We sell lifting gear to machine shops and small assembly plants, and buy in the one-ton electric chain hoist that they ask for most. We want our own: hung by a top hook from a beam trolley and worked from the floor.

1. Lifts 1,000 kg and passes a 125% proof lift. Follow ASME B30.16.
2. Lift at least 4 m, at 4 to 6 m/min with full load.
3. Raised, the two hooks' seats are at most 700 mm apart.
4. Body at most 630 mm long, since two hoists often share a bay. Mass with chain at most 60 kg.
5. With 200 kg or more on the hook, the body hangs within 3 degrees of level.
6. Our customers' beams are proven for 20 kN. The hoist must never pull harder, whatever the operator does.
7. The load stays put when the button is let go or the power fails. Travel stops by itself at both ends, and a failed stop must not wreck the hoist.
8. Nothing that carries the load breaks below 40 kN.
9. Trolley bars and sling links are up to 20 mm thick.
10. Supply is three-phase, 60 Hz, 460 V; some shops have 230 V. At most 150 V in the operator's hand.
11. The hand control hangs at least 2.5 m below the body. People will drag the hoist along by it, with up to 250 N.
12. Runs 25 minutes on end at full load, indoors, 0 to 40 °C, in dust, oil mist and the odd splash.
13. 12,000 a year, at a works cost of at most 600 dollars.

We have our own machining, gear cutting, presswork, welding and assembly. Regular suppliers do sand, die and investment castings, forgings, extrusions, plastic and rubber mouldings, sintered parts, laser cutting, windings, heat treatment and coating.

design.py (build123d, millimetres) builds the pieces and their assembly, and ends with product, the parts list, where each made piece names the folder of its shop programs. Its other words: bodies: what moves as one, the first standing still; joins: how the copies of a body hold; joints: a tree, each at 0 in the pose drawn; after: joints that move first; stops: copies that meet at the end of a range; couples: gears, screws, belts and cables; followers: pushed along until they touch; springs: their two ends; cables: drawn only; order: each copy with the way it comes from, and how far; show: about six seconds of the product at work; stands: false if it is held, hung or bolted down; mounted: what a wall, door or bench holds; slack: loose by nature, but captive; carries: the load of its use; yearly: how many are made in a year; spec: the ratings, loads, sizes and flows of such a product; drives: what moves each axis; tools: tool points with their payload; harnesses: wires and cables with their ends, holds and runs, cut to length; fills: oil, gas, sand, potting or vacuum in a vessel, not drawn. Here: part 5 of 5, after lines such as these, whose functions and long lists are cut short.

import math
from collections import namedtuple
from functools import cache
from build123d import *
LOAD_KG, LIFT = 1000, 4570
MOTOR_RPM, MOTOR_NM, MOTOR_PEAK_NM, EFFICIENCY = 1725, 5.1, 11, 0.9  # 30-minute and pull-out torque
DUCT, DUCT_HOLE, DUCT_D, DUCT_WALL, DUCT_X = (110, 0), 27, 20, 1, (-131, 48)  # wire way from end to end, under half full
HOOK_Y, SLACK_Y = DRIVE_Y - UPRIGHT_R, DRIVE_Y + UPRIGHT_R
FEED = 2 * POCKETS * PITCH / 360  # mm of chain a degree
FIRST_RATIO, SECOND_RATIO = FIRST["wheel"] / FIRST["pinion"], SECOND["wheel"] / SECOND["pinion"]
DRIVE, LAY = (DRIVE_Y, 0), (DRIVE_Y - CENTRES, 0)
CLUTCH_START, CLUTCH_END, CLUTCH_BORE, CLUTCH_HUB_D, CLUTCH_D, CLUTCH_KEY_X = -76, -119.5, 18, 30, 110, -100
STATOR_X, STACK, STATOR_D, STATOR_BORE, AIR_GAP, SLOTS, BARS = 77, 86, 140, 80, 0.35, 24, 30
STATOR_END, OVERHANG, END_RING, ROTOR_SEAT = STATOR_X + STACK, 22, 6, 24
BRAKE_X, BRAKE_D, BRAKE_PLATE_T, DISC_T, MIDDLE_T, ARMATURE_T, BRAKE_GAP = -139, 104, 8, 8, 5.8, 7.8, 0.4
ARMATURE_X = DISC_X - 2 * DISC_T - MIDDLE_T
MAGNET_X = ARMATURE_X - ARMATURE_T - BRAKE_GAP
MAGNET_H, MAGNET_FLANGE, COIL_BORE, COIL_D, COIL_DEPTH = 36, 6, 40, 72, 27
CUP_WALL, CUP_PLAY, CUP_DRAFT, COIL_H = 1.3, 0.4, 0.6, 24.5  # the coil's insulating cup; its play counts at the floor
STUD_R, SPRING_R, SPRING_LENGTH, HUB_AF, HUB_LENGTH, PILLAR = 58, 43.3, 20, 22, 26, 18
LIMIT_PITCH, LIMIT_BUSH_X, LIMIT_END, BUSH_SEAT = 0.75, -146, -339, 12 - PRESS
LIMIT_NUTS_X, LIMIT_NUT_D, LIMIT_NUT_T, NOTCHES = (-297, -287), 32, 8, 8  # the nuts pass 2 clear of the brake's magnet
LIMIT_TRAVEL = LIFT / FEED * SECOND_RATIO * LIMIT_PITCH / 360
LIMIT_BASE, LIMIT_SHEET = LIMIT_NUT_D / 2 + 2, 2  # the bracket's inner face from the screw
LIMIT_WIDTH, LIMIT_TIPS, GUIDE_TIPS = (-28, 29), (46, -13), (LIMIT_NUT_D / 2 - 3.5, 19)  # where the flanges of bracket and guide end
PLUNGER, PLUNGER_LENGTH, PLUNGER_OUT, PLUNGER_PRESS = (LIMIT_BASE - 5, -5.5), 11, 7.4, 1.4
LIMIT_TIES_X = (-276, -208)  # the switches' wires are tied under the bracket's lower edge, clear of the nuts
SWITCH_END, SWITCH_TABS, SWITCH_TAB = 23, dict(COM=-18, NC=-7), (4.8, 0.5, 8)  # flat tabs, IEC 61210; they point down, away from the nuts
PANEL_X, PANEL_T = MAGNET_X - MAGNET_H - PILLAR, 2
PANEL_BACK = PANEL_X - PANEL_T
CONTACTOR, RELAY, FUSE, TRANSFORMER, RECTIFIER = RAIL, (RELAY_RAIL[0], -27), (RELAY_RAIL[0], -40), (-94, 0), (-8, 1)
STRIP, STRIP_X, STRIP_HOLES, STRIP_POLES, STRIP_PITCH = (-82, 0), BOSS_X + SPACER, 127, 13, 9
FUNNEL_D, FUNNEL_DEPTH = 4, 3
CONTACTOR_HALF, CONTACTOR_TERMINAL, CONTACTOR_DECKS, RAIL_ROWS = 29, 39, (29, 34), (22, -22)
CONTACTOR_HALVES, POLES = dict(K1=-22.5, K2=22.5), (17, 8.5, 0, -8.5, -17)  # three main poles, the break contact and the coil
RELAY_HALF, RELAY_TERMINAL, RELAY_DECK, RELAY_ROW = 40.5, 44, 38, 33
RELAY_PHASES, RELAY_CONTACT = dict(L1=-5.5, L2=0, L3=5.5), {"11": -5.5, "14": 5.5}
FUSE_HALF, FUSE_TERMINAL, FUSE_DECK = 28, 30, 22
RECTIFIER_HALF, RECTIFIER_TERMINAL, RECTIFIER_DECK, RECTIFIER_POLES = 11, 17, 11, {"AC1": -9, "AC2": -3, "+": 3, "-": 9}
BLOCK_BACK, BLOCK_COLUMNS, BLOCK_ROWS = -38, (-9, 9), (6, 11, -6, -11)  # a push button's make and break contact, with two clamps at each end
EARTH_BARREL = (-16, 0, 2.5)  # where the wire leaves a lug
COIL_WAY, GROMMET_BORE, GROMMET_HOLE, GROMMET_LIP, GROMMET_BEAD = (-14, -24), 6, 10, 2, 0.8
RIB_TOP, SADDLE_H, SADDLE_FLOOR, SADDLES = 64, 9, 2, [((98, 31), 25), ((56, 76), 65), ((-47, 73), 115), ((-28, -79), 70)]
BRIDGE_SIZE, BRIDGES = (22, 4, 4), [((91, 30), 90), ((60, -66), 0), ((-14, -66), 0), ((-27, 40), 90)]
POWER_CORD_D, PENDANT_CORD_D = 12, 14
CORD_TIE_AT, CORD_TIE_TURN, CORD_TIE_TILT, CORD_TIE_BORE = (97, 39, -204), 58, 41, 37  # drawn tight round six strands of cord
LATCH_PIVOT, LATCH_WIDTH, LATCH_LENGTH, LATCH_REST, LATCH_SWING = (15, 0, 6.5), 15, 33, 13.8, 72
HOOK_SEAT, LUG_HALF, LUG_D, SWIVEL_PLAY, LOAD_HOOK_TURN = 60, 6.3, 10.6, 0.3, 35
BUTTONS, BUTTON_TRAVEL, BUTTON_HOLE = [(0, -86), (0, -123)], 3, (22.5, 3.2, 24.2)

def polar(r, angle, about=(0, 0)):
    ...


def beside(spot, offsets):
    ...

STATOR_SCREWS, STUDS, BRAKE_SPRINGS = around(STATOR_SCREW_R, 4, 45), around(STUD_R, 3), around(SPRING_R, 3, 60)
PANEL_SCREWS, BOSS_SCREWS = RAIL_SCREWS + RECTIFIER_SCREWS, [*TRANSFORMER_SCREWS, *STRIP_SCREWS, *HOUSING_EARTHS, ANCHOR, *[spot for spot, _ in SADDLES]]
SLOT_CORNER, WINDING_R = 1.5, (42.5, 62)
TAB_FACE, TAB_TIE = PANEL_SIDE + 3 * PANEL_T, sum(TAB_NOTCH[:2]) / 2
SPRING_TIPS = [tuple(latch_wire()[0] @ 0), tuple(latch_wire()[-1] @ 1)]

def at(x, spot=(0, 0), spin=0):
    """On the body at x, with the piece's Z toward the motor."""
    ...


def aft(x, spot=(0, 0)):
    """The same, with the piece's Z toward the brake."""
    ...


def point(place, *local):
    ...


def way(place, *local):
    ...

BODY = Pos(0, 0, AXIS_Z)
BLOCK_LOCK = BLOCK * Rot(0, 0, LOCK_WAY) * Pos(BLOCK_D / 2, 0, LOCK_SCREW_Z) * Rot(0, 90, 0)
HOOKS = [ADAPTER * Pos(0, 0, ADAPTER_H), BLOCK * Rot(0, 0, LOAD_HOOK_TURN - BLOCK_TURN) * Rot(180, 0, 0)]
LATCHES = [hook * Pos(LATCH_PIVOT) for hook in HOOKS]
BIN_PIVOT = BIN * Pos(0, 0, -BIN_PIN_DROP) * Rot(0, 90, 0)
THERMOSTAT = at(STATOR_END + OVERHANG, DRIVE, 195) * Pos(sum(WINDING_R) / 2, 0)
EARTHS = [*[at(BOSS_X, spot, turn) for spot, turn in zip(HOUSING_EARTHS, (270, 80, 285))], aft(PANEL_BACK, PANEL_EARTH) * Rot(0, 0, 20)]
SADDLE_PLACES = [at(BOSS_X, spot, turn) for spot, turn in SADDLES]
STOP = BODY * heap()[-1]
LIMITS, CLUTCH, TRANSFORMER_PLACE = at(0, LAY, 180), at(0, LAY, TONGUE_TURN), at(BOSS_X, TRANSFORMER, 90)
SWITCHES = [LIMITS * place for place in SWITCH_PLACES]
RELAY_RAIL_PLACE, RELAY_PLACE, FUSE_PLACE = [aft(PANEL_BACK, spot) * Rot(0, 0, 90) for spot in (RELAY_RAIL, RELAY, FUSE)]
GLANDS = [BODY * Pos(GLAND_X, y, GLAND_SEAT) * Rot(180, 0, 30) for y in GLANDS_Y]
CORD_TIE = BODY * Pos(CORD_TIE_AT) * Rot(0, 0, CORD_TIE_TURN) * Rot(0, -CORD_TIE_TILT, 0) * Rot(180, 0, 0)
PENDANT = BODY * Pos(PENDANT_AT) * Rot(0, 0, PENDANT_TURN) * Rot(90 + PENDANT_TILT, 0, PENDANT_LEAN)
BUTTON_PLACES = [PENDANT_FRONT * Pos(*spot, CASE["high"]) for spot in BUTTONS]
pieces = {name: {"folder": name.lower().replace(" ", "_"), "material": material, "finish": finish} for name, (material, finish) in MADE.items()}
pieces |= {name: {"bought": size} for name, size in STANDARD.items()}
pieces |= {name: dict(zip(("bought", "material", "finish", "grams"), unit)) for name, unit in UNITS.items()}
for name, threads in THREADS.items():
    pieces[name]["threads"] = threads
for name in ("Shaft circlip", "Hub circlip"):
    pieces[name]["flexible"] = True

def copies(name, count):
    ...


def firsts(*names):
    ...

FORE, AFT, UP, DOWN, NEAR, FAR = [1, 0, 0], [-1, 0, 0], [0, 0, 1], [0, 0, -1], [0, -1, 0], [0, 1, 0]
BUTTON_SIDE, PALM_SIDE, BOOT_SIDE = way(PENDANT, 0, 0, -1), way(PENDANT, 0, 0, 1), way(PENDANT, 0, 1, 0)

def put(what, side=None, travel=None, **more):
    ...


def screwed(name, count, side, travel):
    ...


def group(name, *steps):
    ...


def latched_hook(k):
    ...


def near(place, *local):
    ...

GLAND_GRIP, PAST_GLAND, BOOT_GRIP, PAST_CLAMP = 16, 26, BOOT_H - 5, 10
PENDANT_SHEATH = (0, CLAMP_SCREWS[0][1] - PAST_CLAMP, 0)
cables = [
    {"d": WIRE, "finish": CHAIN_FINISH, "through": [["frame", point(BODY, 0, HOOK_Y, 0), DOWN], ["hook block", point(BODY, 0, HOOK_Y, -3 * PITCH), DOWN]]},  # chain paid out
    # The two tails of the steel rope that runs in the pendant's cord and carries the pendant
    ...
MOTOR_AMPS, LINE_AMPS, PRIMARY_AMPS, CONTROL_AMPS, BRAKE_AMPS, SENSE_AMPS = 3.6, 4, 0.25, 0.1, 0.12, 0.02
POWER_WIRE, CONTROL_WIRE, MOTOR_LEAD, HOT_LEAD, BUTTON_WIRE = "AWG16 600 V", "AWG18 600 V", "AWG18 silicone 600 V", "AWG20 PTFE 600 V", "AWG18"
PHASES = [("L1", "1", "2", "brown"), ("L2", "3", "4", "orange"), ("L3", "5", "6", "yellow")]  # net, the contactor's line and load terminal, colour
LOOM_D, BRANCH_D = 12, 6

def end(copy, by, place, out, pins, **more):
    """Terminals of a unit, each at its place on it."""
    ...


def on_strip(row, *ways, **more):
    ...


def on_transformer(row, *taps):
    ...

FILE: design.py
def on_contactor(half, deck, *terminals):
    """Terminals as marked by EN 50012."""
    side, marks = (1, ["1", "3", "5", "21", "A1"]) if terminals[0][-1] in "135" else (-1, ["2", "4", "6", "22", "A2"])
    pins = {mark: (CONTACTOR_HALVES[half] + POLES[marks.index(mark)], side * (CONTACTOR_HALF - FUNNEL_DEPTH), CONTACTOR_DECKS[deck]) for mark in terminals}
    return end("Contactor-1", "ferrule", aft(PANEL_BACK, CONTACTOR), (0, side, 0), pins)


def on_relay(*terminals):
    side, poles = (-1, RELAY_PHASES) if terminals[0] in RELAY_PHASES else (1, RELAY_CONTACT)
    return end("Phase relay-1", "ferrule", RELAY_PLACE, (0, side, 0), {mark: (poles[mark], side * (RELAY_HALF - FUNNEL_DEPTH), RELAY_DECK) for mark in terminals})


def on_fuse(terminal):
    side = -1 if terminal == 1 else 1
    return end("Fuse holder-1", "ferrule", FUSE_PLACE, (0, side, 0), {terminal: (0, side * (FUSE_HALF - FUNNEL_DEPTH), FUSE_DECK)})


def on_rectifier(*poles):
    return end("Rectifier-1", "ferrule", aft(PANEL_BACK, RECTIFIER), NEAR, {pole: (RECTIFIER_POLES[pole], FUNNEL_DEPTH - RECTIFIER_HALF, RECTIFIER_DECK) for pole in poles})


def on_switch(k):
    return end(f"Limit switch-{k}", "spade 4.8", SWITCHES[k - 1], FAR, {tab: (0, SWITCH_END + 1, z) for tab, z in SWITCH_TABS.items()})


def on_button(k, terminal, clamp=0):
    """13 and 14 are the make contact, 21 and 22 the break contact."""
    column, side = BLOCK_COLUMNS[terminal[0] == "2"], -1 if terminal in ("13", "21") else 1
    return end(f"Contact block-{k}", "ferrule", BUTTON_PLACES[k - 1], DOWN, {terminal: (column, side * BLOCK_ROWS[clamp], BLOCK_BACK + FUNNEL_DEPTH)})


def on_earth(k):
    return {"on": f"Earth screw-{k}", "drawn": f"Earth lug-{k}", "by": "ring M4", "at": point(EARTHS[k - 1], *EARTH_BARREL), "out": way(EARTHS[k - 1], -1, 0, 0), "after": f"Earth screw-{k}"}


def hold(place, spot, along, **more):
    return {"at": point(place, *spot), "along": way(place, *Vector(along).normalized()), **more}


def breakout(spot, along):
    return hold(BODY, spot, along)


def on_saddle(k, d, across=0):
    return hold(SADDLE_PLACES[k - 1], (across, 0, SADDLE_H + d / 2), FAR, tie=f"Tie saddle-{k}")


def on_bridge(k):
    return hold(at(PANEL_BACK, *BRIDGES[k - 1]), (0, 0, -BRIDGE_SIZE[2] - BRANCH_D / 2), FORE, tie="Control panel-1")


def laid(*via, **more):
    """Ends and holds with the free lengths between them, and the points by which the fitter leads the wires."""
    return {"via": [point(BODY, *stop) if isinstance(stop, tuple) else stop for stop in via], **more}


def power(net, start, finish, colour, amps=LINE_AMPS):
    return [net, start, finish, f"{POWER_WIRE} {colour}", 0 if net == "PE" else amps]


def control(net, start, finish, colour="red", amps=CONTROL_AMPS, size=CONTROL_WIRE):
    return [net, start, finish, f"{size} {colour}", amps]


def jumper(name, after, ends, via, wires, holds=None, **more):
    """Wires from one unit to the next."""
    first, last = ends
    return {"name": name, "after": after, "ends": ends, "holds": holds or {}, "runs": [laid(first, *via, last, **more)], "wires": wires}


# The loom is made on a board, and its motor end is fed through the duct from the brake's side.
loom = {
    "name": "Main loom", "after": "Saddle screw-1",
    "ends": {
        "TB line": on_strip(0, 1, 2, 3), "TB control": on_strip(0, 4, 6, 7), "TB motor": on_strip(0, 8, 9, 10),
        "secondary": on_transformer(0, "X1", "X2"), "housing bond": on_earth(3), "panel bond": on_earth(4),
        "K1 line": on_contactor("K1", 0, "1", "3", "5"), "K1 load": on_contactor("K1", 0, "2", "4", "6"),
        "K1 coil": on_contactor("K1", 0, "A2"), "K1 break": on_contactor("K1", 0, "22"), "K2 break": on_contactor("K2", 0, "22"),
        "fuse": on_fuse(1), "relay": on_relay("14"), "upper limit": on_switch(1), "lower limit": on_switch(2),
    },
    "holds": {
        "strip fork": breakout((148, -109, 8), (-0.3, 0, 1)), "transformer fork": breakout((128, -106, 42), (-1, 0.2, 0.7)),
        "spacer": hold(BODY, (103, STRIP[0], STRIP_HOLES / 2 - 9.5), (-0.6, 1, 0), tie="Strip spacer-1"),
        **{f"saddle {k}": on_saddle(k, LOOM_D) for k in (1, 2, 3)},
        "tab": hold(BODY, (PANEL_X + TAB_TIE, TAB_FACE + LOOM_D / 2, 0), AFT, tie="Control panel-1"),
        "coil fork": breakout((-252, 92, -6), (-0.2, -1, 0)), "load fork": breakout((-253, 72, -8), NEAR),
        **{f"bridge {k}": on_bridge(k) for k in (1, 2, 3)},
        "fuse fork": breakout((-240, 16, -66), NEAR), "limit fork": breakout((-242, -54, -50), (0, -1, 0.7)),
        **{f"bracket {k}": hold(LIMITS, (LIMIT_BASE + LIMIT_SHEET / 2, LIMIT_WIDTH[1] + BRANCH_D / 2, x), UP, tie="Limit bracket-1") for k, x in enumerate(LIMIT_TIES_X, 1)},
    },
    "runs": [
        laid("TB line", 75, (166, -102, -28), "strip fork"), laid("TB control", 46, (163, -102, -6), "strip fork"), laid("strip fork", 42, "transformer fork", cover="ties"),
        laid("TB motor", 60, (162, -100, 24), "transformer fork"), laid("secondary", 45, (138, -115, 22), "transformer fork"),
        laid("transformer fork", 40, "spacer", 55, "saddle 3", 108, (73, 5, 83), "saddle 2", 65, "saddle 1", 316, *[(x, *DUCT) for x in DUCT_X[::-1]], "tab", cover="braid"),
        laid("housing bond", 55, (66, 103, 62), "saddle 1"), laid("tab", 62, (-245, 114, -16), "panel bond"),
        laid("tab", 50, "bridge 1", 92, (-245, 92, 62), (-251, 79, 79), (-258, 62, 82), "K1 line", cover="braid"),
        laid("tab", 44, "coil fork", 20.5, "load fork", 31, "K1 load"), laid("coil fork", 26, "K1 coil"), laid("coil fork", 33, "K1 break"), laid("load fork", 60, (-255, 42, -7), "K2 break"),
        laid("tab", 78, (-262, 106, -16), "relay"),
        laid("tab", 112, (-246, 106, -22), (-243, 88, -54), "bridge 2", 44, "fuse fork", 30, "bridge 3", 45, "limit fork", cover="braid"), laid("fuse fork", 52, (-248, -2, -54), "fuse"),
        laid("limit fork", 49, "bracket 1", 64, (-310, -73, -45), "upper limit"), laid("limit fork", 49, "bracket 2", 64, (-174, -73, -45), "lower limit"),
    ],
    "wires": [
        *[power(net, f"TB line.{k}", f"K1 line.{line}", colour) for k, (net, line, _, colour) in enumerate(PHASES, 1)],
        *[power(f"T{k}", f"TB motor.{7 + k}", f"K1 load.{load}", "black", MOTOR_AMPS) for k, (_, _, load, _) in enumerate(PHASES, 1)],
        power("PE", "housing bond.1", "panel bond.1", "green-yellow"),
        control("X1", "secondary.X1", "fuse.1"), control("X2", "secondary.X2", "K1 coil.A2", "white"), control("READY", "relay.14", "TB control.4"),
        control("UP", "TB control.6", "upper limit.COM", "pink"), control("UP LIMIT", "upper limit.NC", "K2 break.22", "pink"),
        control("DOWN", "TB control.7", "lower limit.COM", "violet"), control("DOWN LIMIT", "lower limit.NC", "K1 break.22", "violet"),
    ],
}

COIL_LEADS = end("Brake coil-1", "lead", at(MAGNET_X - COIL_DEPTH + CUP_WALL, DRIVE), DOWN, {"+": (-0.7, -28, 0), "-": (0.7, -28, 0)})
panel_wires = [
    jumper("Line links", "Contactor-1", {half: on_contactor(half, 1, "1", "3", "5") for half in CONTACTOR_HALVES}, [65, (-280, 32, 82)],
           [power(net, f"K1.{line}", f"K2.{line}", colour) for net, line, _, colour in PHASES]),
    jumper("Reversing links", "Contactor-1", {half: on_contactor(half, 1, "2", "4", "6") for half in CONTACTOR_HALVES}, [70, (-278, 32, -4)],
           [power(f"T{k}", f"K1.{2 * k}", f"K2.{8 - 2 * k}", "black", MOTOR_AMPS) for k in (1, 2, 3)]),
    jumper("Up interlock", "Contactor-1", {"K2": on_contactor("K2", 1, "21"), "K1": on_contactor("K1", 1, "A1")}, [70, (-268, 52, 87)], [control("UP COIL", "K2.21", "K1.A1", "pink")]),
    jumper("Down interlock", "Contactor-1", {"K1": on_contactor("K1", 1, "21"), "K2": on_contactor("K2", 1, "A1")}, [50, (-266, 52, 83)], [control("DOWN COIL", "K1.21", "K2.A1", "violet")]),
    jumper("Coil return", "Contactor-1", {half: on_contactor(half, 1, "A2") for half in CONTACTOR_HALVES}, [70, (-268, 57, -8)], [control("X2", "K1.A2", "K2.A2", "white")]),
    jumper("Relay feed", "Contactor-1", {"K2": on_contactor("K2", 0, "1", "3", "5"), "relay": on_relay(*RELAY_PHASES)}, [79, (-252, 2, 80), (-243, -20, 68), "bridge 4", 92, (-260, -26, 0)],
           [control(net, f"K2.{line}", f"relay.{net}", colour, SENSE_AMPS) for net, line, _, colour in PHASES], {"bridge 4": on_bridge(4)}, cover="braid"),
    jumper("Rectifier feed", "Contactor-1", {"K2": on_contactor("K2", 0, "2", "6"), "rectifier": on_rectifier("AC1", "AC2")}, [62, (-264, 4, -7), (-263, -3, -19), (-254, -4, -26), (-246, -3, -21)],
           [control("T1", "K2.6", "rectifier.AC1", "black", BRAKE_AMPS), control("T3", "K2.2", "rectifier.AC2", "black", BRAKE_AMPS)]),
    jumper("Fuse link", "Fuse holder-1", {"fuse": on_fuse(2), "relay": on_relay("11")}, [48, (-256, 90, -39), (-263, 98, -36)], [control("FUSED", "fuse.2", "relay.11")]),
    jumper("Brake leads", "Panel screw-1", {"coil": COIL_LEADS, "rectifier": on_rectifier("+", "-")}, [74, (-213, 14, -28), (-222, 0, -26), (PANEL_X, *COIL_WAY)],
           [control(f"BRAKE{pole}", f"coil.{pole}", f"rectifier.{pole}", colour, BRAKE_AMPS, HOT_LEAD) for pole, colour in (("+", "red"), ("-", "black"))], cover="sleeve"),
]


def motor_leads(first, angle, row, ways, nets, via):
    """Three leads in a glass sleeve, laced to the winding's head and led over the end support's ring."""
    leads = [f"T{first + k}" for k in range(3)]
    winding = end("Stator winding-1", "lead", at(STATOR_END + OVERHANG, DRIVE, angle), (2, 0, 1), {lead: (WINDING_R[1] - 5, 3 * k - 3, 0) for k, lead in enumerate(leads)})
    return jumper(f"Motor leads {leads[0]} to {leads[-1]}", "Strip screw-1", {"winding": winding, "TB": on_strip(row, *ways)}, via,
                  [[net, f"winding.{lead}", f"TB.{k}", f"{MOTOR_LEAD} black", MOTOR_AMPS / 2] for net, lead, k in zip(nets, leads, ways)], cover="sleeve")


IN_SERIES = ((11, 12, 13), ("T4 T7", "T5 T8", "T6 T9"))
THERMOSTAT_LEADS = end("Thermostat-1", "lead", THERMOSTAT, FAR, {1: (-1.5, 9, 2), 2: (1.5, 9, 2)})
strip_wires = [
    jumper("Transformer feed", "Strip screw-1", {"TB": on_strip(1, 1, 2), "primary": on_transformer(0, "H1", "H4")}, [110, (176, -98, -38), (160, -116, -14)],
           [control("L1", "TB.1", "primary.H1", "brown", PRIMARY_AMPS), control("L2", "TB.2", "primary.H4", "orange", PRIMARY_AMPS)]),
    jumper("Primary link", "Strip screw-1", {"first half": on_transformer(1, "H2"), "second half": on_transformer(1, "H3")}, [56, (136, -121, 2), (145, -121, -7), (136, -121, -16)],
           [control("H2 H3", "first half.H2", "second half.H3", "black", PRIMARY_AMPS)]),
    jumper("Secondary earth", "Strip screw-1", {"secondary": on_transformer(1, "X2"), "earth": on_earth(2)}, [130, (134, -119, 28), (110, -114, 44), (74, -92, 46)],
           [control("X2>PE", "secondary.X2", "earth.1", "green-yellow", 0)]),
    motor_leads(1, 154, 2, (8, 9, 10), ("T1", "T2", "T3"), [75, (184, -66, 27)]),
    motor_leads(4, 145, 1, *IN_SERIES, [85, (186, -66, 40)]),
    motor_leads(7, 136, 3, *IN_SERIES, [80, (183, -58, 49)]),
    jumper("Thermostat leads", "Strip screw-1", {"thermostat": THERMOSTAT_LEADS, "TB": on_strip(2, 4, 5)}, [85, (189, -38, -34), (188, -58, -31), (176, -73, -24)],
           [control(net, f"thermostat.{k}", f"TB.{3 + k}", "grey", size=HOT_LEAD) for k, net in enumerate(("READY", "COMMON"), 1)], cover="sleeve"),
]

# Both cords hang in one hank, held by one tie, which is cut when the hoist is installed; the power cord ends in four loose cores.
POWER_TURN = [820, (120, 1, -281), (126, -7, -362), (122, -22, -436), (91, -56, -489), (38, -69, -463), (-12, -87, -358), (6, -96, -223), (58, -62, -148), (84, -27, -149)]
POWER_TAIL, POWER_END = [320, (160, 105, -275), (205, 95, -390)], (209, 55, -463)
PENDANT_TURNS = [[760, (104, 10, -278), (111, -16, -413), (86, -50, -473), (26, -65, -423), (5, -85, -289), (37, -74, -186), (66, -48, -169)],
                 [1030, (115, 119, -262), (172, 169, -408), (211, 107, -511), (150, 4, -520), (86, -32, -478), (27, -84, -374), (4, -77, -218), (72, -45, -158)],
                 [1020, (117, 100, -255), (170, 149, -399), (198, 104, -510), (144, 16, -531), (81, -28, -487), (19, -75, -380), (7, -66, -224), (64, -32, -158)]]
POWER_PASSES = [(237, -0.19, 0.14), (348, 0.05, -0.13)]  # each strand's angle round the tie, and how it leans there
PENDANT_PASSES = [(294, -0.28, 0.1), (180, 0.2, -0.05), (50, 0.2, -0.05), (115, 0, -0.03)]
POWER_CORES, PENDANT_CORES = dict(L1="red", L2="black", L3="white", PE="green"), dict(COMMON="brown", UP="black", DOWN="grey")
LOOSE_CORES = dict(
    L1=[145, (213, 45, -489), (210, 29, -512), (196, 6, -520), (180, -17, -514), (195, -16, -490)],
    L2=[155, (220, 52, -486), (224, 36, -517), (214, 10, -536), (198, -12, -538), (182, -29, -521)],
    L3=[160, (215, 44, -493), (219, 23, -520), (235, -5, -535), (258, -26, -539), (275, -51, -540)],
    PE=[170, (217, 51, -496), (226, 34, -525), (247, 12, -536), (263, -15, -539), (271, -38, -540)],
)


def in_hank(d, passes):
    return {f"hank {k}": hold(CORD_TIE, (*polar((CORD_TIE_BORE - d) / 2, angle), 0), (*lean, 1), by="Cord tie-1", after="Cord tie-1") for k, (angle, *lean) in enumerate(passes, 1)}

power_cord = {
    "name": "Power cord", "after": "Power gland-1",
    "ends": {
        "TB": on_strip(3, 1, 2, 3), "earth": on_earth(1),
        "inner": hold(GLANDS[0], (0, 0, GLAND_GRIP - PAST_GLAND), DOWN, by="strip"), "outer": hold(BODY, POWER_END, (0.3, -0.4, -1), by="strip"),
        **{net: {"by": "open", "at": point(BODY, *core[-1]), "out": way(BODY, *(Vector(core[-2]) - core[-1]).normalized())} for net, core in LOOSE_CORES.items()},
    },
    "holds": {
        "gland": hold(GLANDS[0], (0, 0, GLAND_GRIP), UP, by="Power gland-1"), "saddle 4": on_saddle(4, BRANCH_D + 1.5, 3.5),
        "spacer": hold(BODY, (108, STRIP[0] + 7.5, -STRIP_HOLES / 2), FORE, tie="Strip spacer-2"),
        **in_hank(POWER_CORD_D, POWER_PASSES),
    },
    "runs": [
        laid("inner", PAST_GLAND, "gland", 104, "hank 1", *POWER_TURN, "hank 2", *POWER_TAIL, "outer"),
        *[laid("outer", *core[:-1], net) for net, core in LOOSE_CORES.items()],
        laid("inner", 52, (69, 4, -79), "saddle 4", 75, "spacer", 90, (145, -62, -63), (165, -64, -54), "TB"),
        laid("spacer", 115, (128, -66, -54), (112, -63, -43), (75, -60, -44), "earth"),
    ],
    "cables": [{"kind": "4xAWG16 SOOW rubber cable 600 V", "d": POWER_CORD_D, "from": "outer", "to": "inner",
                "cores": [[net, str(k), str(k), colour, 0 if net == "PE" else LINE_AMPS] for k, (net, colour) in enumerate(POWER_CORES.items(), 1)]}],
    "wires": [power(net, *stretch, colour) for k, (net, colour) in enumerate(POWER_CORES.items(), 1)
              for stretch in ((f"{net}.1", f"outer.{k}"), (f"inner.{k}", "earth.1" if net == "PE" else f"TB.{k}"))],
}

# The pendant is wired and shut on the bench; its cord's upper end goes through the gland when it is hung on.
HUNG_ON, BUTTON_ENDS = {"after": "@pendant"}, dict(COMMON=(2, "21"), UP=(1, "14"), DOWN=(1, "22"))
pendant_cord = {
    "name": "Pendant cord", "after": "Pendant cap screw-1",
    "ends": {
        "TB": on_strip(3, 5, 6, 7, **HUNG_ON), **{net: on_button(*terminal) for net, terminal in BUTTON_ENDS.items()},
        "upper": hold(GLANDS[1], (0, 0, GLAND_GRIP - PAST_GLAND), DOWN, by="strip"), "lower": hold(PENDANT, PENDANT_SHEATH, NEAR, by="strip"),
    },
    "holds": {
        "gland": hold(GLANDS[1], (0, 0, GLAND_GRIP), UP, by="Pendant gland-1", **HUNG_ON), "saddle 4": on_saddle(4, BRANCH_D, -3.5) | HUNG_ON,
        "spacer": hold(BODY, (96, STRIP[0] + 4, -STRIP_HOLES / 2 - BRANCH_D), FORE, tie="Strip spacer-2", **HUNG_ON),
        **in_hank(PENDANT_CORD_D, PENDANT_PASSES), "boot": hold(PENDANT, (0, BOOT_GRIP, 0), NEAR, by="Pendant boot-1"),
    },
    "runs": [
        laid("upper", PAST_GLAND, "gland", 92, "hank 1", *PENDANT_TURNS[0], "hank 2", *PENDANT_TURNS[1], "hank 3", *PENDANT_TURNS[2], "hank 4", 87, "boot"),
        laid("boot", BOOT_GRIP - PENDANT_SHEATH[1], "lower"),  # the sheath's end is squeezed between the clamp and its saddle
        laid("upper", 92, (72, 40, -78), (78, 18, -85), "saddle 4", 70, "spacer", 150, (135, -62, -72), (170, -58, -52), (172, -64, -24), "TB"),
        laid("lower", 105, near(PENDANT, 0, -62, 10), near(PENDANT, 0, -78, 22), near(PENDANT, -16, -108, 22), "COMMON"),
        *[laid("lower", 58, near(PENDANT, 3 * side, -59, 9), near(PENDANT, 7 * side, -70, 25), net) for net, side in (("UP", 1), ("DOWN", -1))],
    ],
    "cables": [{"kind": "3xAWG18 rubber pendant cable 600 V with steel strain core", "d": PENDANT_CORD_D, "from": "upper", "to": "lower",
                "cores": [[net, str(k), str(k), colour, CONTROL_AMPS] for k, (net, colour) in enumerate(PENDANT_CORES.items(), 1)]}],
    "wires": [control(net, *stretch, colour) for k, (net, colour) in enumerate(PENDANT_CORES.items(), 1)
              for stretch in ((f"TB.{4 + k}", f"upper.{k}"), (f"lower.{k}", f"{net}.{BUTTON_ENDS[net][1]}"))],
}


def button_link(name, net, colour, start, finish, length, crown):
    return jumper(name, "Contact block-1", {"start": on_button(*start), "finish": on_button(*finish)}, [length, near(PENDANT, *crown)],
                  [control(net, f"start.{start[1]}", f"finish.{finish[1]}", colour, size=BUTTON_WIRE)])


button_links = [
    button_link("Button feed", "COMMON", "red", (2, "21", 1), (2, "13", 1), 32, (0, -134, 26)),
    button_link("Up button link", "UP FREE", "pink", (2, "22"), (1, "13"), 42, (0, -104, 26)),
    button_link("Down button link", "DOWN SET", "violet", (2, "14"), (1, "21"), 45, (0, -104, 28)),
]
harnesses = [loom, *panel_wires, *strip_wires, power_cord, pendant_cord, *button_links]

WHEEL_SPEED = MOTOR_RPM * 6 / FIRST_RATIO / SECOND_RATIO
GEARING = FIRST_RATIO * SECOND_RATIO * EFFICIENCY

product = {
    "name": "Electric chain hoist, 1 ton",
    "yearly": 12000,
    "pieces": pieces,
    "bodies": {
        # Among the frame's copies, the pendant swings on its cord, the slack chain moves link by link, and the middle plate floats on the brake studs
        "frame": ["Gear housing-1"],
        "liftwheel": firsts("Liftwheel", "Wheel bearing inner", "Output bearing inner", "Output gear", "Tab washer", "Wheel nut", "Shaft seal", "Needle bearing"),
        # The clutch gear and its bush turn with the shaft by friction, and slip round it at an overload
        "intermediate": firsts("Intermediate shaft", "Support ring", "Clutch key", "Clutch hub", "Clutch gear", "Clutch bush", "Clutch plate", "Clutch spring", "Spring seat", "Clutch washer",
                               "Clutch nut", "Limit screw")
        + copies("Clutch lining", 2) + copies("Intermediate bearing inner", 2),
        # The brake discs also slide a few tenths along their hub
        "rotor": firsts("Drive shaft", "Rotor shaft", "Rotor core", "Rotor cage", "Rotor bearing inner", "Brake hub", "Hub key", "Hub circlip")
        + copies("Brake disc", 2) + copies("Shaft bearing inner", 2) + copies("Shaft circlip", 2),
        "armature": ["Brake armature-1"],
        "upper limit nut": ["Limit nut-1"], "lower limit nut": ["Limit nut-2"],
        "upper plunger": ["Switch plunger-1"], "lower plunger": ["Switch plunger-2"],
        "hook block": firsts("Hook block", "Block plug", "Block screw", "Chain pin", "Thrust bearing seat", "Chain fall"),
        "top hook": firsts("Hook", "Hook nut", "Nut pin", "Latch rivet", "Latch spring"),
        "load hook": ["Hook-2", "Hook nut-2", "Nut pin-2", "Latch rivet-2", "Latch spring-2", "Thrust bearing race-1"],
        "top latch": ["Latch-1"], "load latch": ["Latch-2"],
        "container": firsts("Container", "Chain store", "Chain stop", "Stop pin"),
        "up button": ["Button cap-1"], "down button": ["Button cap-2"],
    },
    "joins": [
        *[[pin, "Gear housing-1", "press"] for pin in copies("Housing dowel", 2) + copies("Frame dowel", 2)],
        *[[pin, "Motor housing-1", "press"] for pin in copies("Stripper pin", 2)],
        *[[ring, "Liftwheel-1", "press"] for ring in firsts("Wheel bearing inner", "Output bearing inner", "Shaft seal", "Needle bearing")],
        *[[ring, "Intermediate shaft-1", "press"] for ring in copies("Intermediate bearing inner", 2)],
        *[[ring, "Rotor shaft-1", "press"] for ring in ("Rotor core-1", "Rotor bearing inner-1", "Shaft bearing inner-2")],
        ["Output bearing outer-1", "Gear housing-1", "press"], ["Wheel bearing outer-1", "Motor housing-1", "press"],
        ["Shaft bearing inner-1", "Drive shaft-1", "press"], ["Shaft seal-2", "Brake plate-1", "press"],
        ["Clutch bush-1", "Clutch gear-1", "press"],
        ["Stator shell-1", "Stator core-1", "press"],  # heated and shrunk on
        *[["Wire duct-1", grommet, "press"] for grommet in copies("Web grommet", 2) + ["Frame grommet-1"]],
        ["Rotor cage-1", "Rotor core-1", "overmould"],  # die-cast through the core's slots
        ["Brake coil-1", "Coil cup-1", "glue"], ["Coil cup-1", "Brake magnet-1", "glue"],  # potted in epoxy
        # The stator is dipped in varnish and baked, which bonds the winding, the laced-on thermostat, and every liner and wedge
        ["Stator winding-1", "Slot liner-1", "glue"], ["Thermostat-1", "Stator winding-1", "glue"],
        *[[copy, "Stator core-1", "glue"] for copy in copies("Slot liner", SLOTS) + copies("Slot wedge", SLOTS)],
        ["Limit bush-1", "Back frame-1", "press"], ["Limit bush-2", "Limit bracket-1", "press"],
        ["Contactor-1", "Rail-1", "snap"], ["Fuse holder-1", "Relay rail-1", "snap"], ["Phase relay-1", "Relay rail-1", "snap"],
        ["Nut pin-1", "Hook-1", "press"], ["Nut pin-2", "Hook-2", "press"], ["Stop pin-1", "Chain stop-1", "press"],
        ["Tag-1", "Gear housing-1", "rests"],
        # Fall, slack and store are lengths of one unbroken chain
        ["Chain fall-1", "Chain pin-1", "linked"], ["Chain store-1", "Stop pin-1", "linked"],
    ],
    "joints": [
        # The hook hangs at its upper limit; the limit switches end the liftwheel's range.
        {"name": "liftwheel", "type": "hinge", "on": "frame", "moves": "liftwheel", "at": point(at(0, DRIVE), 0, 0, 0), "axis": FORE, "range": [0, LIFT / FEED]},
        {"name": "intermediate", "type": "hinge", "on": "frame", "moves": "intermediate", "at": point(at(CLUTCH_START, LAY), 0, 0, 0), "axis": FORE},
        {"name": "motor", "type": "hinge", "on": "frame", "moves": "rotor", "at": point(at(STATOR_X, DRIVE), 0, 0, 0), "axis": FORE},
        {"name": "lift", "type": "cord", "on": "frame", "moves": "hook block", "at": point(BODY, 0, HOOK_Y, 0), "axis": DOWN, "range": [0, LIFT]},
        {"name": "brake", "type": "slide", "on": "frame", "moves": "armature", "at": point(at(ARMATURE_X, DRIVE), 0, 0, 0), "axis": AFT, "range": [0, BRAKE_GAP]},
        *[{"name": f"{end} limit nut", "type": "slide", "on": "frame", "moves": f"{end} limit nut", "at": point(LIMITS, 0, 0, x), "axis": FORE, "range": [0, LIMIT_TRAVEL]}
          for end, x in zip(("upper", "lower"), LIMIT_NUTS_X)],
        *[{"name": f"{end} switch", "type": "slide", "on": "frame", "moves": f"{end} plunger", "at": point(place, 0, 0, 0), "axis": way(place, 0, 0, -1), "range": span}
          for end, place, span in zip(("upper", "lower"), SWITCHES, ([-PLUNGER_PRESS, 0], [0, PLUNGER_PRESS]))],
        {"name": "top swivel", "type": "hinge", "on": "frame", "moves": "top hook", "at": point(HOOKS[0], 0, 0, 0), "axis": UP},
        {"name": "container", "type": "hinge", "on": "frame", "moves": "container", "at": point(BIN_PIVOT, 0, 0, 0), "axis": FORE, "slack": True},
        # The hook turns all round below the container. Beside it, the chain swings aside to let it pass
        {"name": "load swivel", "type": "hinge", "on": "hook block", "moves": "load hook", "at": point(HOOKS[1], 0, 0, 0), "axis": UP, "after": {"liftwheel": 360}},
        *[{"name": f"{end} latch", "type": "hinge", "on": f"{end} hook", "moves": f"{end} latch", "at": point(place, 0, 0, 0), "axis": way(place, 0, -1, 0), "range": [0, LATCH_SWING]}
          for end, place in zip(("top", "load"), LATCHES)],
        *[{"name": name, "type": "slide", "on": "frame", "moves": name, "at": point(place, 0, 0, 0), "axis": way(place, 0, 0, -1), "range": [0, BUTTON_TRAVEL]}
          for name, place in zip(("up button", "down button"), BUTTON_PLACES)],
    ],
    "stops": [
        {"joint": "brake", "at": 0, "between": ["Brake armature-1", "Brake disc-2"]},
        {"joint": "brake", "at": BRAKE_GAP, "between": ["Brake armature-1", "Brake magnet-1"]},
        *[{"joint": f"{end} latch", "at": angle, "between": [f"Latch-{k}", f"Hook-{k}"]} for k, end in ((1, "top"), (2, "load")) for angle in (0, LATCH_SWING)],
    ],
    "couples": [
        {"follows": "lift", "drive": "liftwheel", "ratio": FEED, "drum": "Liftwheel-1"},  # a pocket wheel, which passes the chain on to the container
        {"follows": "intermediate", "drive": "liftwheel", "ratio": -SECOND_RATIO, "between": ["Intermediate shaft-1", "Output gear-1"]},
        {"follows": "motor", "drive": "intermediate", "ratio": -FIRST_RATIO, "between": ["Drive shaft-1", "Clutch gear-1"]},
        *[{"follows": f"{end} limit nut", "drive": "intermediate", "ratio": -LIMIT_PITCH / 360, "between": [f"Limit nut-{k}", "Limit screw-1"]} for k, end in ((1, "upper"), (2, "lower"))],
    ],
    "followers": [{"joint": f"{end} switch", "between": [f"Switch plunger-{k}", f"Limit nut-{k}"], "toward": -1} for k, end in ((1, "upper"), (2, "lower"))],
    "springs": [
        *[{"copy": copy, "from": ["frame", point(at(MAGNET_X + BRAKE_GAP, spot), 0, 0, -SPRING_LENGTH)], "to": ["armature", point(at(MAGNET_X + BRAKE_GAP, spot), 0, 0, 0)]}
          for copy, spot in zip(copies("Brake spring", 3), beside(DRIVE, BRAKE_SPRINGS))],
        *[{"copy": copy, "from": [f"{end} hook", point(place, *SPRING_TIPS[0])], "to": [f"{end} latch", point(place, *SPRING_TIPS[1])]}
          for copy, end, place in zip(copies("Latch spring", 2), ("top", "load"), LATCHES)],
    ],
    "drives": [
        {"joint": "liftwheel", "by": ["Stator core-1", "Rotor core-1"], "rated": round(MOTOR_NM * GEARING), "peak": round(MOTOR_PEAK_NM * GEARING), "speed": round(WHEEL_SPEED), "brake": True},
        {"joint": "brake", "by": ["Brake magnet-1", "Brake armature-1"], "rated": 450, "peak": 900, "speed": 10, "brake": False},
    ],
    "tools": [{"on": "Hook-2", "at": point(HOOKS[1], 0, 0, HOOK_SEAT), "payload_kg": LOAD_KG}],
    "carries": [{"on": ["Hook-2"], "newtons": round(LOAD_KG * 9.81)}],
    "fills": [{"in": "Gear housing-1", "of": "grease", "litres": 0.8}],  # semi-fluid; the clutch's pads dip right into it
    "cables": cables,
    "harnesses": harnesses,
    "order": [
        put("Gear housing-1"),
        put(copies("Housing dowel", 2), FORE, 20), put(copies("Frame dowel", 2), AFT, 70), put("Web grommet-1", FORE, 70),
        group("liftwheel", put("Liftwheel-1"), put(firsts("Wheel bearing inner", "Wheel bearing outer"), FORE, 25),
              put(firsts("Output bearing inner", "Output bearing outer"), AFT, 70), put("Shaft seal-1", FORE, 15), put("Needle bearing-1", AFT, 20)),
        put("@liftwheel", FORE, 110), put("Stripper-1", DOWN, 100), put("Chain guide-1", FORE, 60),
        group("motor housing", put("Motor housing-1"), put(copies("Stripper pin", 2), AFT, 20)), put("@motor housing", FORE, 75),
        *screwed("Housing", 4, FORE, 85), put("Web grommet-2", FORE, 50),
        group("intermediate", put("Intermediate shaft-1"), put("Clutch key-1", UP, 15), put(firsts("Intermediate bearing inner", "Intermediate bearing outer"), FORE, 20)),
        put("@intermediate", AFT, 145), put("Output gear-1", AFT, 135), put("Tab washer-1", AFT, 100), put("Wheel nut-1", AFT, 100),
        group("clutch gear", put("Clutch gear-1"), put("Clutch bush-1", FORE, 15)),
        group("clutch", put("Clutch hub-1"), *[put(name, FORE, 45) for name in
              ("Clutch lining-1", "@clutch gear", "Clutch lining-2", "Clutch plate-1", "Clutch spring-1", "Spring seat-1", "Clutch washer-1", "Clutch nut-1")],
              put("Drive shaft-1", FAR, 20), put("Shaft circlip-1", AFT, 65)),
        put("@clutch", AFT, 240), put("Support ring-1", AFT, 50), put(["Intermediate bearing inner-2", "Intermediate bearing outer-2"], AFT, 50),
        put("Gear gasket-1", AFT, 55), put("Back frame-1", AFT, 55), *screwed("Frame", 6, AFT, 70),
        put(copies("Cover post", 4), AFT, 70), put("Plug ring-1", AFT, 40), put("Grease plug-1", AFT, 45), put("Frame grommet-1", AFT, 50), put("Wire duct-1", AFT, 200),
        put(firsts("Shaft bearing inner", "Shaft bearing outer"), AFT, 65), put("Shaft circlip-2", AFT, 55), put("Limit bush-1", AFT, 35),
        group("rotor", put("Rotor core-1"), put("Rotor cage-1", in_place="poured"), put("Rotor shaft-1", AFT, 125),
              put(firsts("Rotor bearing inner", "Rotor bearing outer"), AFT, 20), put(["Shaft bearing inner-2", "Shaft bearing outer-2"], FORE, 20)),
        put("@rotor", FORE, 35),
        group("stator", put("Stator core-1"), put("Stator shell-1", FORE, 90), put(copies("Slot liner", SLOTS), FORE, 95), put("Stator winding-1", in_place="wound"),
              put(copies("Slot wedge", SLOTS), FORE, 115), put("Thermostat-1", FORE, 10)),
        put("@stator", FORE, 135), put("Wave washer-1", FORE, 20), put("Motor support-1", FORE, 40),
        *screwed("Stator", 4, FORE, 120),
        group("brake plate", put("Brake plate-1"), put("Shaft seal-2", FORE, 15)),
        put("@brake plate", AFT, 55), put(copies("Brake stud", 3), AFT, 45), put("Hub key-1", path=[[0, 0, 6], [-30, 0, 0]]),
        put("Brake hub-1", AFT, 80), put("Hub circlip-1", AFT, 55),
        *[put(name, AFT, 80) for name in ("Brake disc-1", "Middle plate-1", "Brake disc-2", "Brake armature-1")], put(copies("Gap nut", 3), AFT, 30),
        group("magnet", put("Brake magnet-1"), put("Coil cup-1", FORE, 40), put("Brake coil-1", FORE, 30), put(copies("Brake spring", 3), FORE, 25)),
        put("@magnet", AFT, 45), put(copies("Pillar nut", 3), AFT, 20),
        group("limit screw", put("Limit screw-1"), put("Limit nut-2", AFT, 70), put("Limit nut-1", AFT, 55)),
        group("limits", put("Limit bracket-1"), put("Limit bush-2", FORE, 15), put("@limit screw", FORE, 220),
              *[put([f"Limit switch-{k}", f"Switch plunger-{k}"], UP, 50) for k in (1, 2)],
              put(["Switch nut-1", "Switch nut-3"], UP, 25), put(["Switch nut-2", "Switch nut-4"], DOWN, 25), *screwed("Switch", 4, NEAR, 25)),
        put("@limits", AFT, 230), *screwed("Bracket", 2, AFT, 220), put("Limit guide-1", NEAR, 60), *screwed("Guide", 2, NEAR, 70),
        group("panel", put("Control panel-1"), put("Grommet-1", AFT, 10), put(firsts("Rail", "Relay rail", "Rectifier"), AFT, 20), *screwed("Device", len(PANEL_SCREWS), AFT, 75)),
        put("@panel", AFT, 150), *screwed("Panel", 3, AFT, 80), put(firsts("Contactor", "Phase relay"), AFT, 70), put("Fuse holder-1", AFT, 70),
        put("Transformer-1", FORE, 140), *screwed("Transformer", 4, FORE, 150), put(copies("Strip spacer", 2), FORE, 150), put("Terminal strip-1", FORE, 70), *screwed("Strip", 2, FORE, 80),
        put(copies("Tie saddle", len(SADDLES)), FORE, 150), put(copies("Saddle screw", len(SADDLES)), FORE, 150), put(firsts("Power gland", "Pendant gland"), DOWN, 20),
        *[put([f"Earth {part}-{k}" for k in numbers], side, 150) for numbers, side in (((1, 2, 3), FORE), ((4,), AFT)) for part in ("lug", "washer", "screw")],
        latched_hook(1),
        group("suspension", put("Suspension adapter-1"), *screwed("Suspension", 2, UP, 50), put("@hook 1", UP, 50),
              put("Thrust washer-1", DOWN, 30), put("Hook nut-1", DOWN, 25), put("Nut pin-1", FAR, 35)),
        put("@suspension", UP, 50), put("Tag-1", AFT, 90),
        *[put(copy, in_place="threaded") for copy in firsts("Chain slack", "Chain fall", "Chain store")],
        put("Chain stop-1", path=[way(STOP, 20.2, 7, 0), [0, 0, -45]]), put("Stop pin-1", DOWN, 45),
        latched_hook(2),
        group("hook block", put("Hook block-1"), put(firsts("Thrust bearing seat", "Thrust bearing race"), UP, 60), put("@hook 2", DOWN, 50),
              put("Hook nut-2", UP, 55), put("Nut pin-2", way(HOOKS[1], 0, -1, 0), 40)),
        put("Block plug-1", DOWN, 40), put("Chain pin-1", NEAR, 40), put("@hook block", DOWN, 35), put("Block screw-1", way(BLOCK_LOCK, 0, 0, 1), 15),
        put("Container hanger-1", FAR, 80), *screwed("Hanger", 2, DOWN, 20), put("Container-1", DOWN, 340),
        *[put(f"Container screw-{k}", path=[[inward, 0, 0], [0, 0, 30], [0, 80, 0]]) for k, inward in ((1, 25), (2, -25))],
        put("Container nut-1", AFT, 20), put("Container nut-2", FORE, 20),
        group("pendant", put("Pendant front-1"), *[put([f"Button body-{k}", f"Button cap-{k}"], BUTTON_SIDE, 45) for k in (1, 2)], put(copies("Contact block", 2), PALM_SIDE, 45),
              put("Pendant boot-1", BOOT_SIDE, 15), put("Pendant cap-1", BOOT_SIDE, 135), put(copies("Pendant cap screw", 2), BOOT_SIDE, 30),
              put(["Cord clamp-1", "Wire eye-2"], PALM_SIDE, 45), put([*copies("Clamp screw", 2), "Strain screw-1"], PALM_SIDE, 50),
              put("Pendant gasket-1", PALM_SIDE, 15), put("Pendant back-1", PALM_SIDE, 15), put(copies("Pendant screw", 4), BUTTON_SIDE, 60)),
        put("@pendant", FORE, 50), put("Wire eye-1", FORE, 140), *screwed("Anchor", 1, FORE, 150),
        put("Motor gasket-1", FORE, 110), put("Motor cover-1", FORE, 120), put(copies("Cover washer", 4), FORE, 30), put(copies("Motor cover screw", 4), FORE, 150),
        put("Brake gasket-1", AFT, 190), put("Brake cover-1", AFT, 195), put(copies("Cover washer", 8)[4:], AFT, 35), put(copies("Brake cover screw", 4), AFT, 50),
        put("Cord tie-1", in_place="tied"),
    ],
    "show": [
        {"move": {"down button": BUTTON_TRAVEL, "brake": BRAKE_GAP}, "seconds": 0.2},
        {"move": {"liftwheel": 170}, "seconds": 1.8, "steady": True},
        {"move": {"down button": 0, "brake": 0}, "seconds": 0.2},
        {"move": {"load latch": LATCH_SWING, "load swivel": -35}, "seconds": 0.8},
        {"move": {"load latch": 0, "load swivel": 0}, "seconds": 0.8},
        {"move": {"up button": BUTTON_TRAVEL, "brake": BRAKE_GAP}, "seconds": 0.2},
        {"move": {"liftwheel": 0}, "seconds": 1.8, "steady": True},
        {"move": {"up button": 0, "brake": 0}, "seconds": 0.2},
    ],
    "stands": False,
    "mounted": ["Hook-1"],
    "spec": {
        "grams": 53000,
        "size": [580, 280, None], "volts": 460,
        "watts": 746,  # the nameplate's 1 hp; the rated load takes 900 W at the shaft, within the motor's 30-minute rating
        "work": [{"drive": "liftwheel", "by": "motor", "out": "lift", "travel": LIFT, "newtons": round(LOAD_KG * 9.81), "rated": round(1000 * MOTOR_NM * GEARING)}],
        "loads": [{"on": "Hook-2", "newtons": round(LOAD_KG * 9.81), "way": DOWN, "at": point(HOOKS[1], 0, 0, HOOK_SEAT)}],
        "mates": [["Pendant front-1", "22 hole", point(BUTTON_PLACES[0], 0, 0, 0), way(BUTTON_PLACES[0], 0, 0, 1)],
                  ["Gear housing-1", "housing seat 6207"], ["Motor housing-1", "housing seat 6007"], ["Back frame-1", "housing seat 6202"],
                  ["Clutch hub-1", "keyed hub 18", point(CLUTCH, 0, 0, CLUTCH_START), FORE],
                  ["Brake hub-1", "keyed hub 12"], ["Liftwheel-1", "KM 6 thread"], ["Clutch hub-1", "KM 6 thread"],
                  ["Liftwheel-1", "shaft seat 6207"], ["Rotor shaft-1", "shaft seat 6004"]],
    },
}
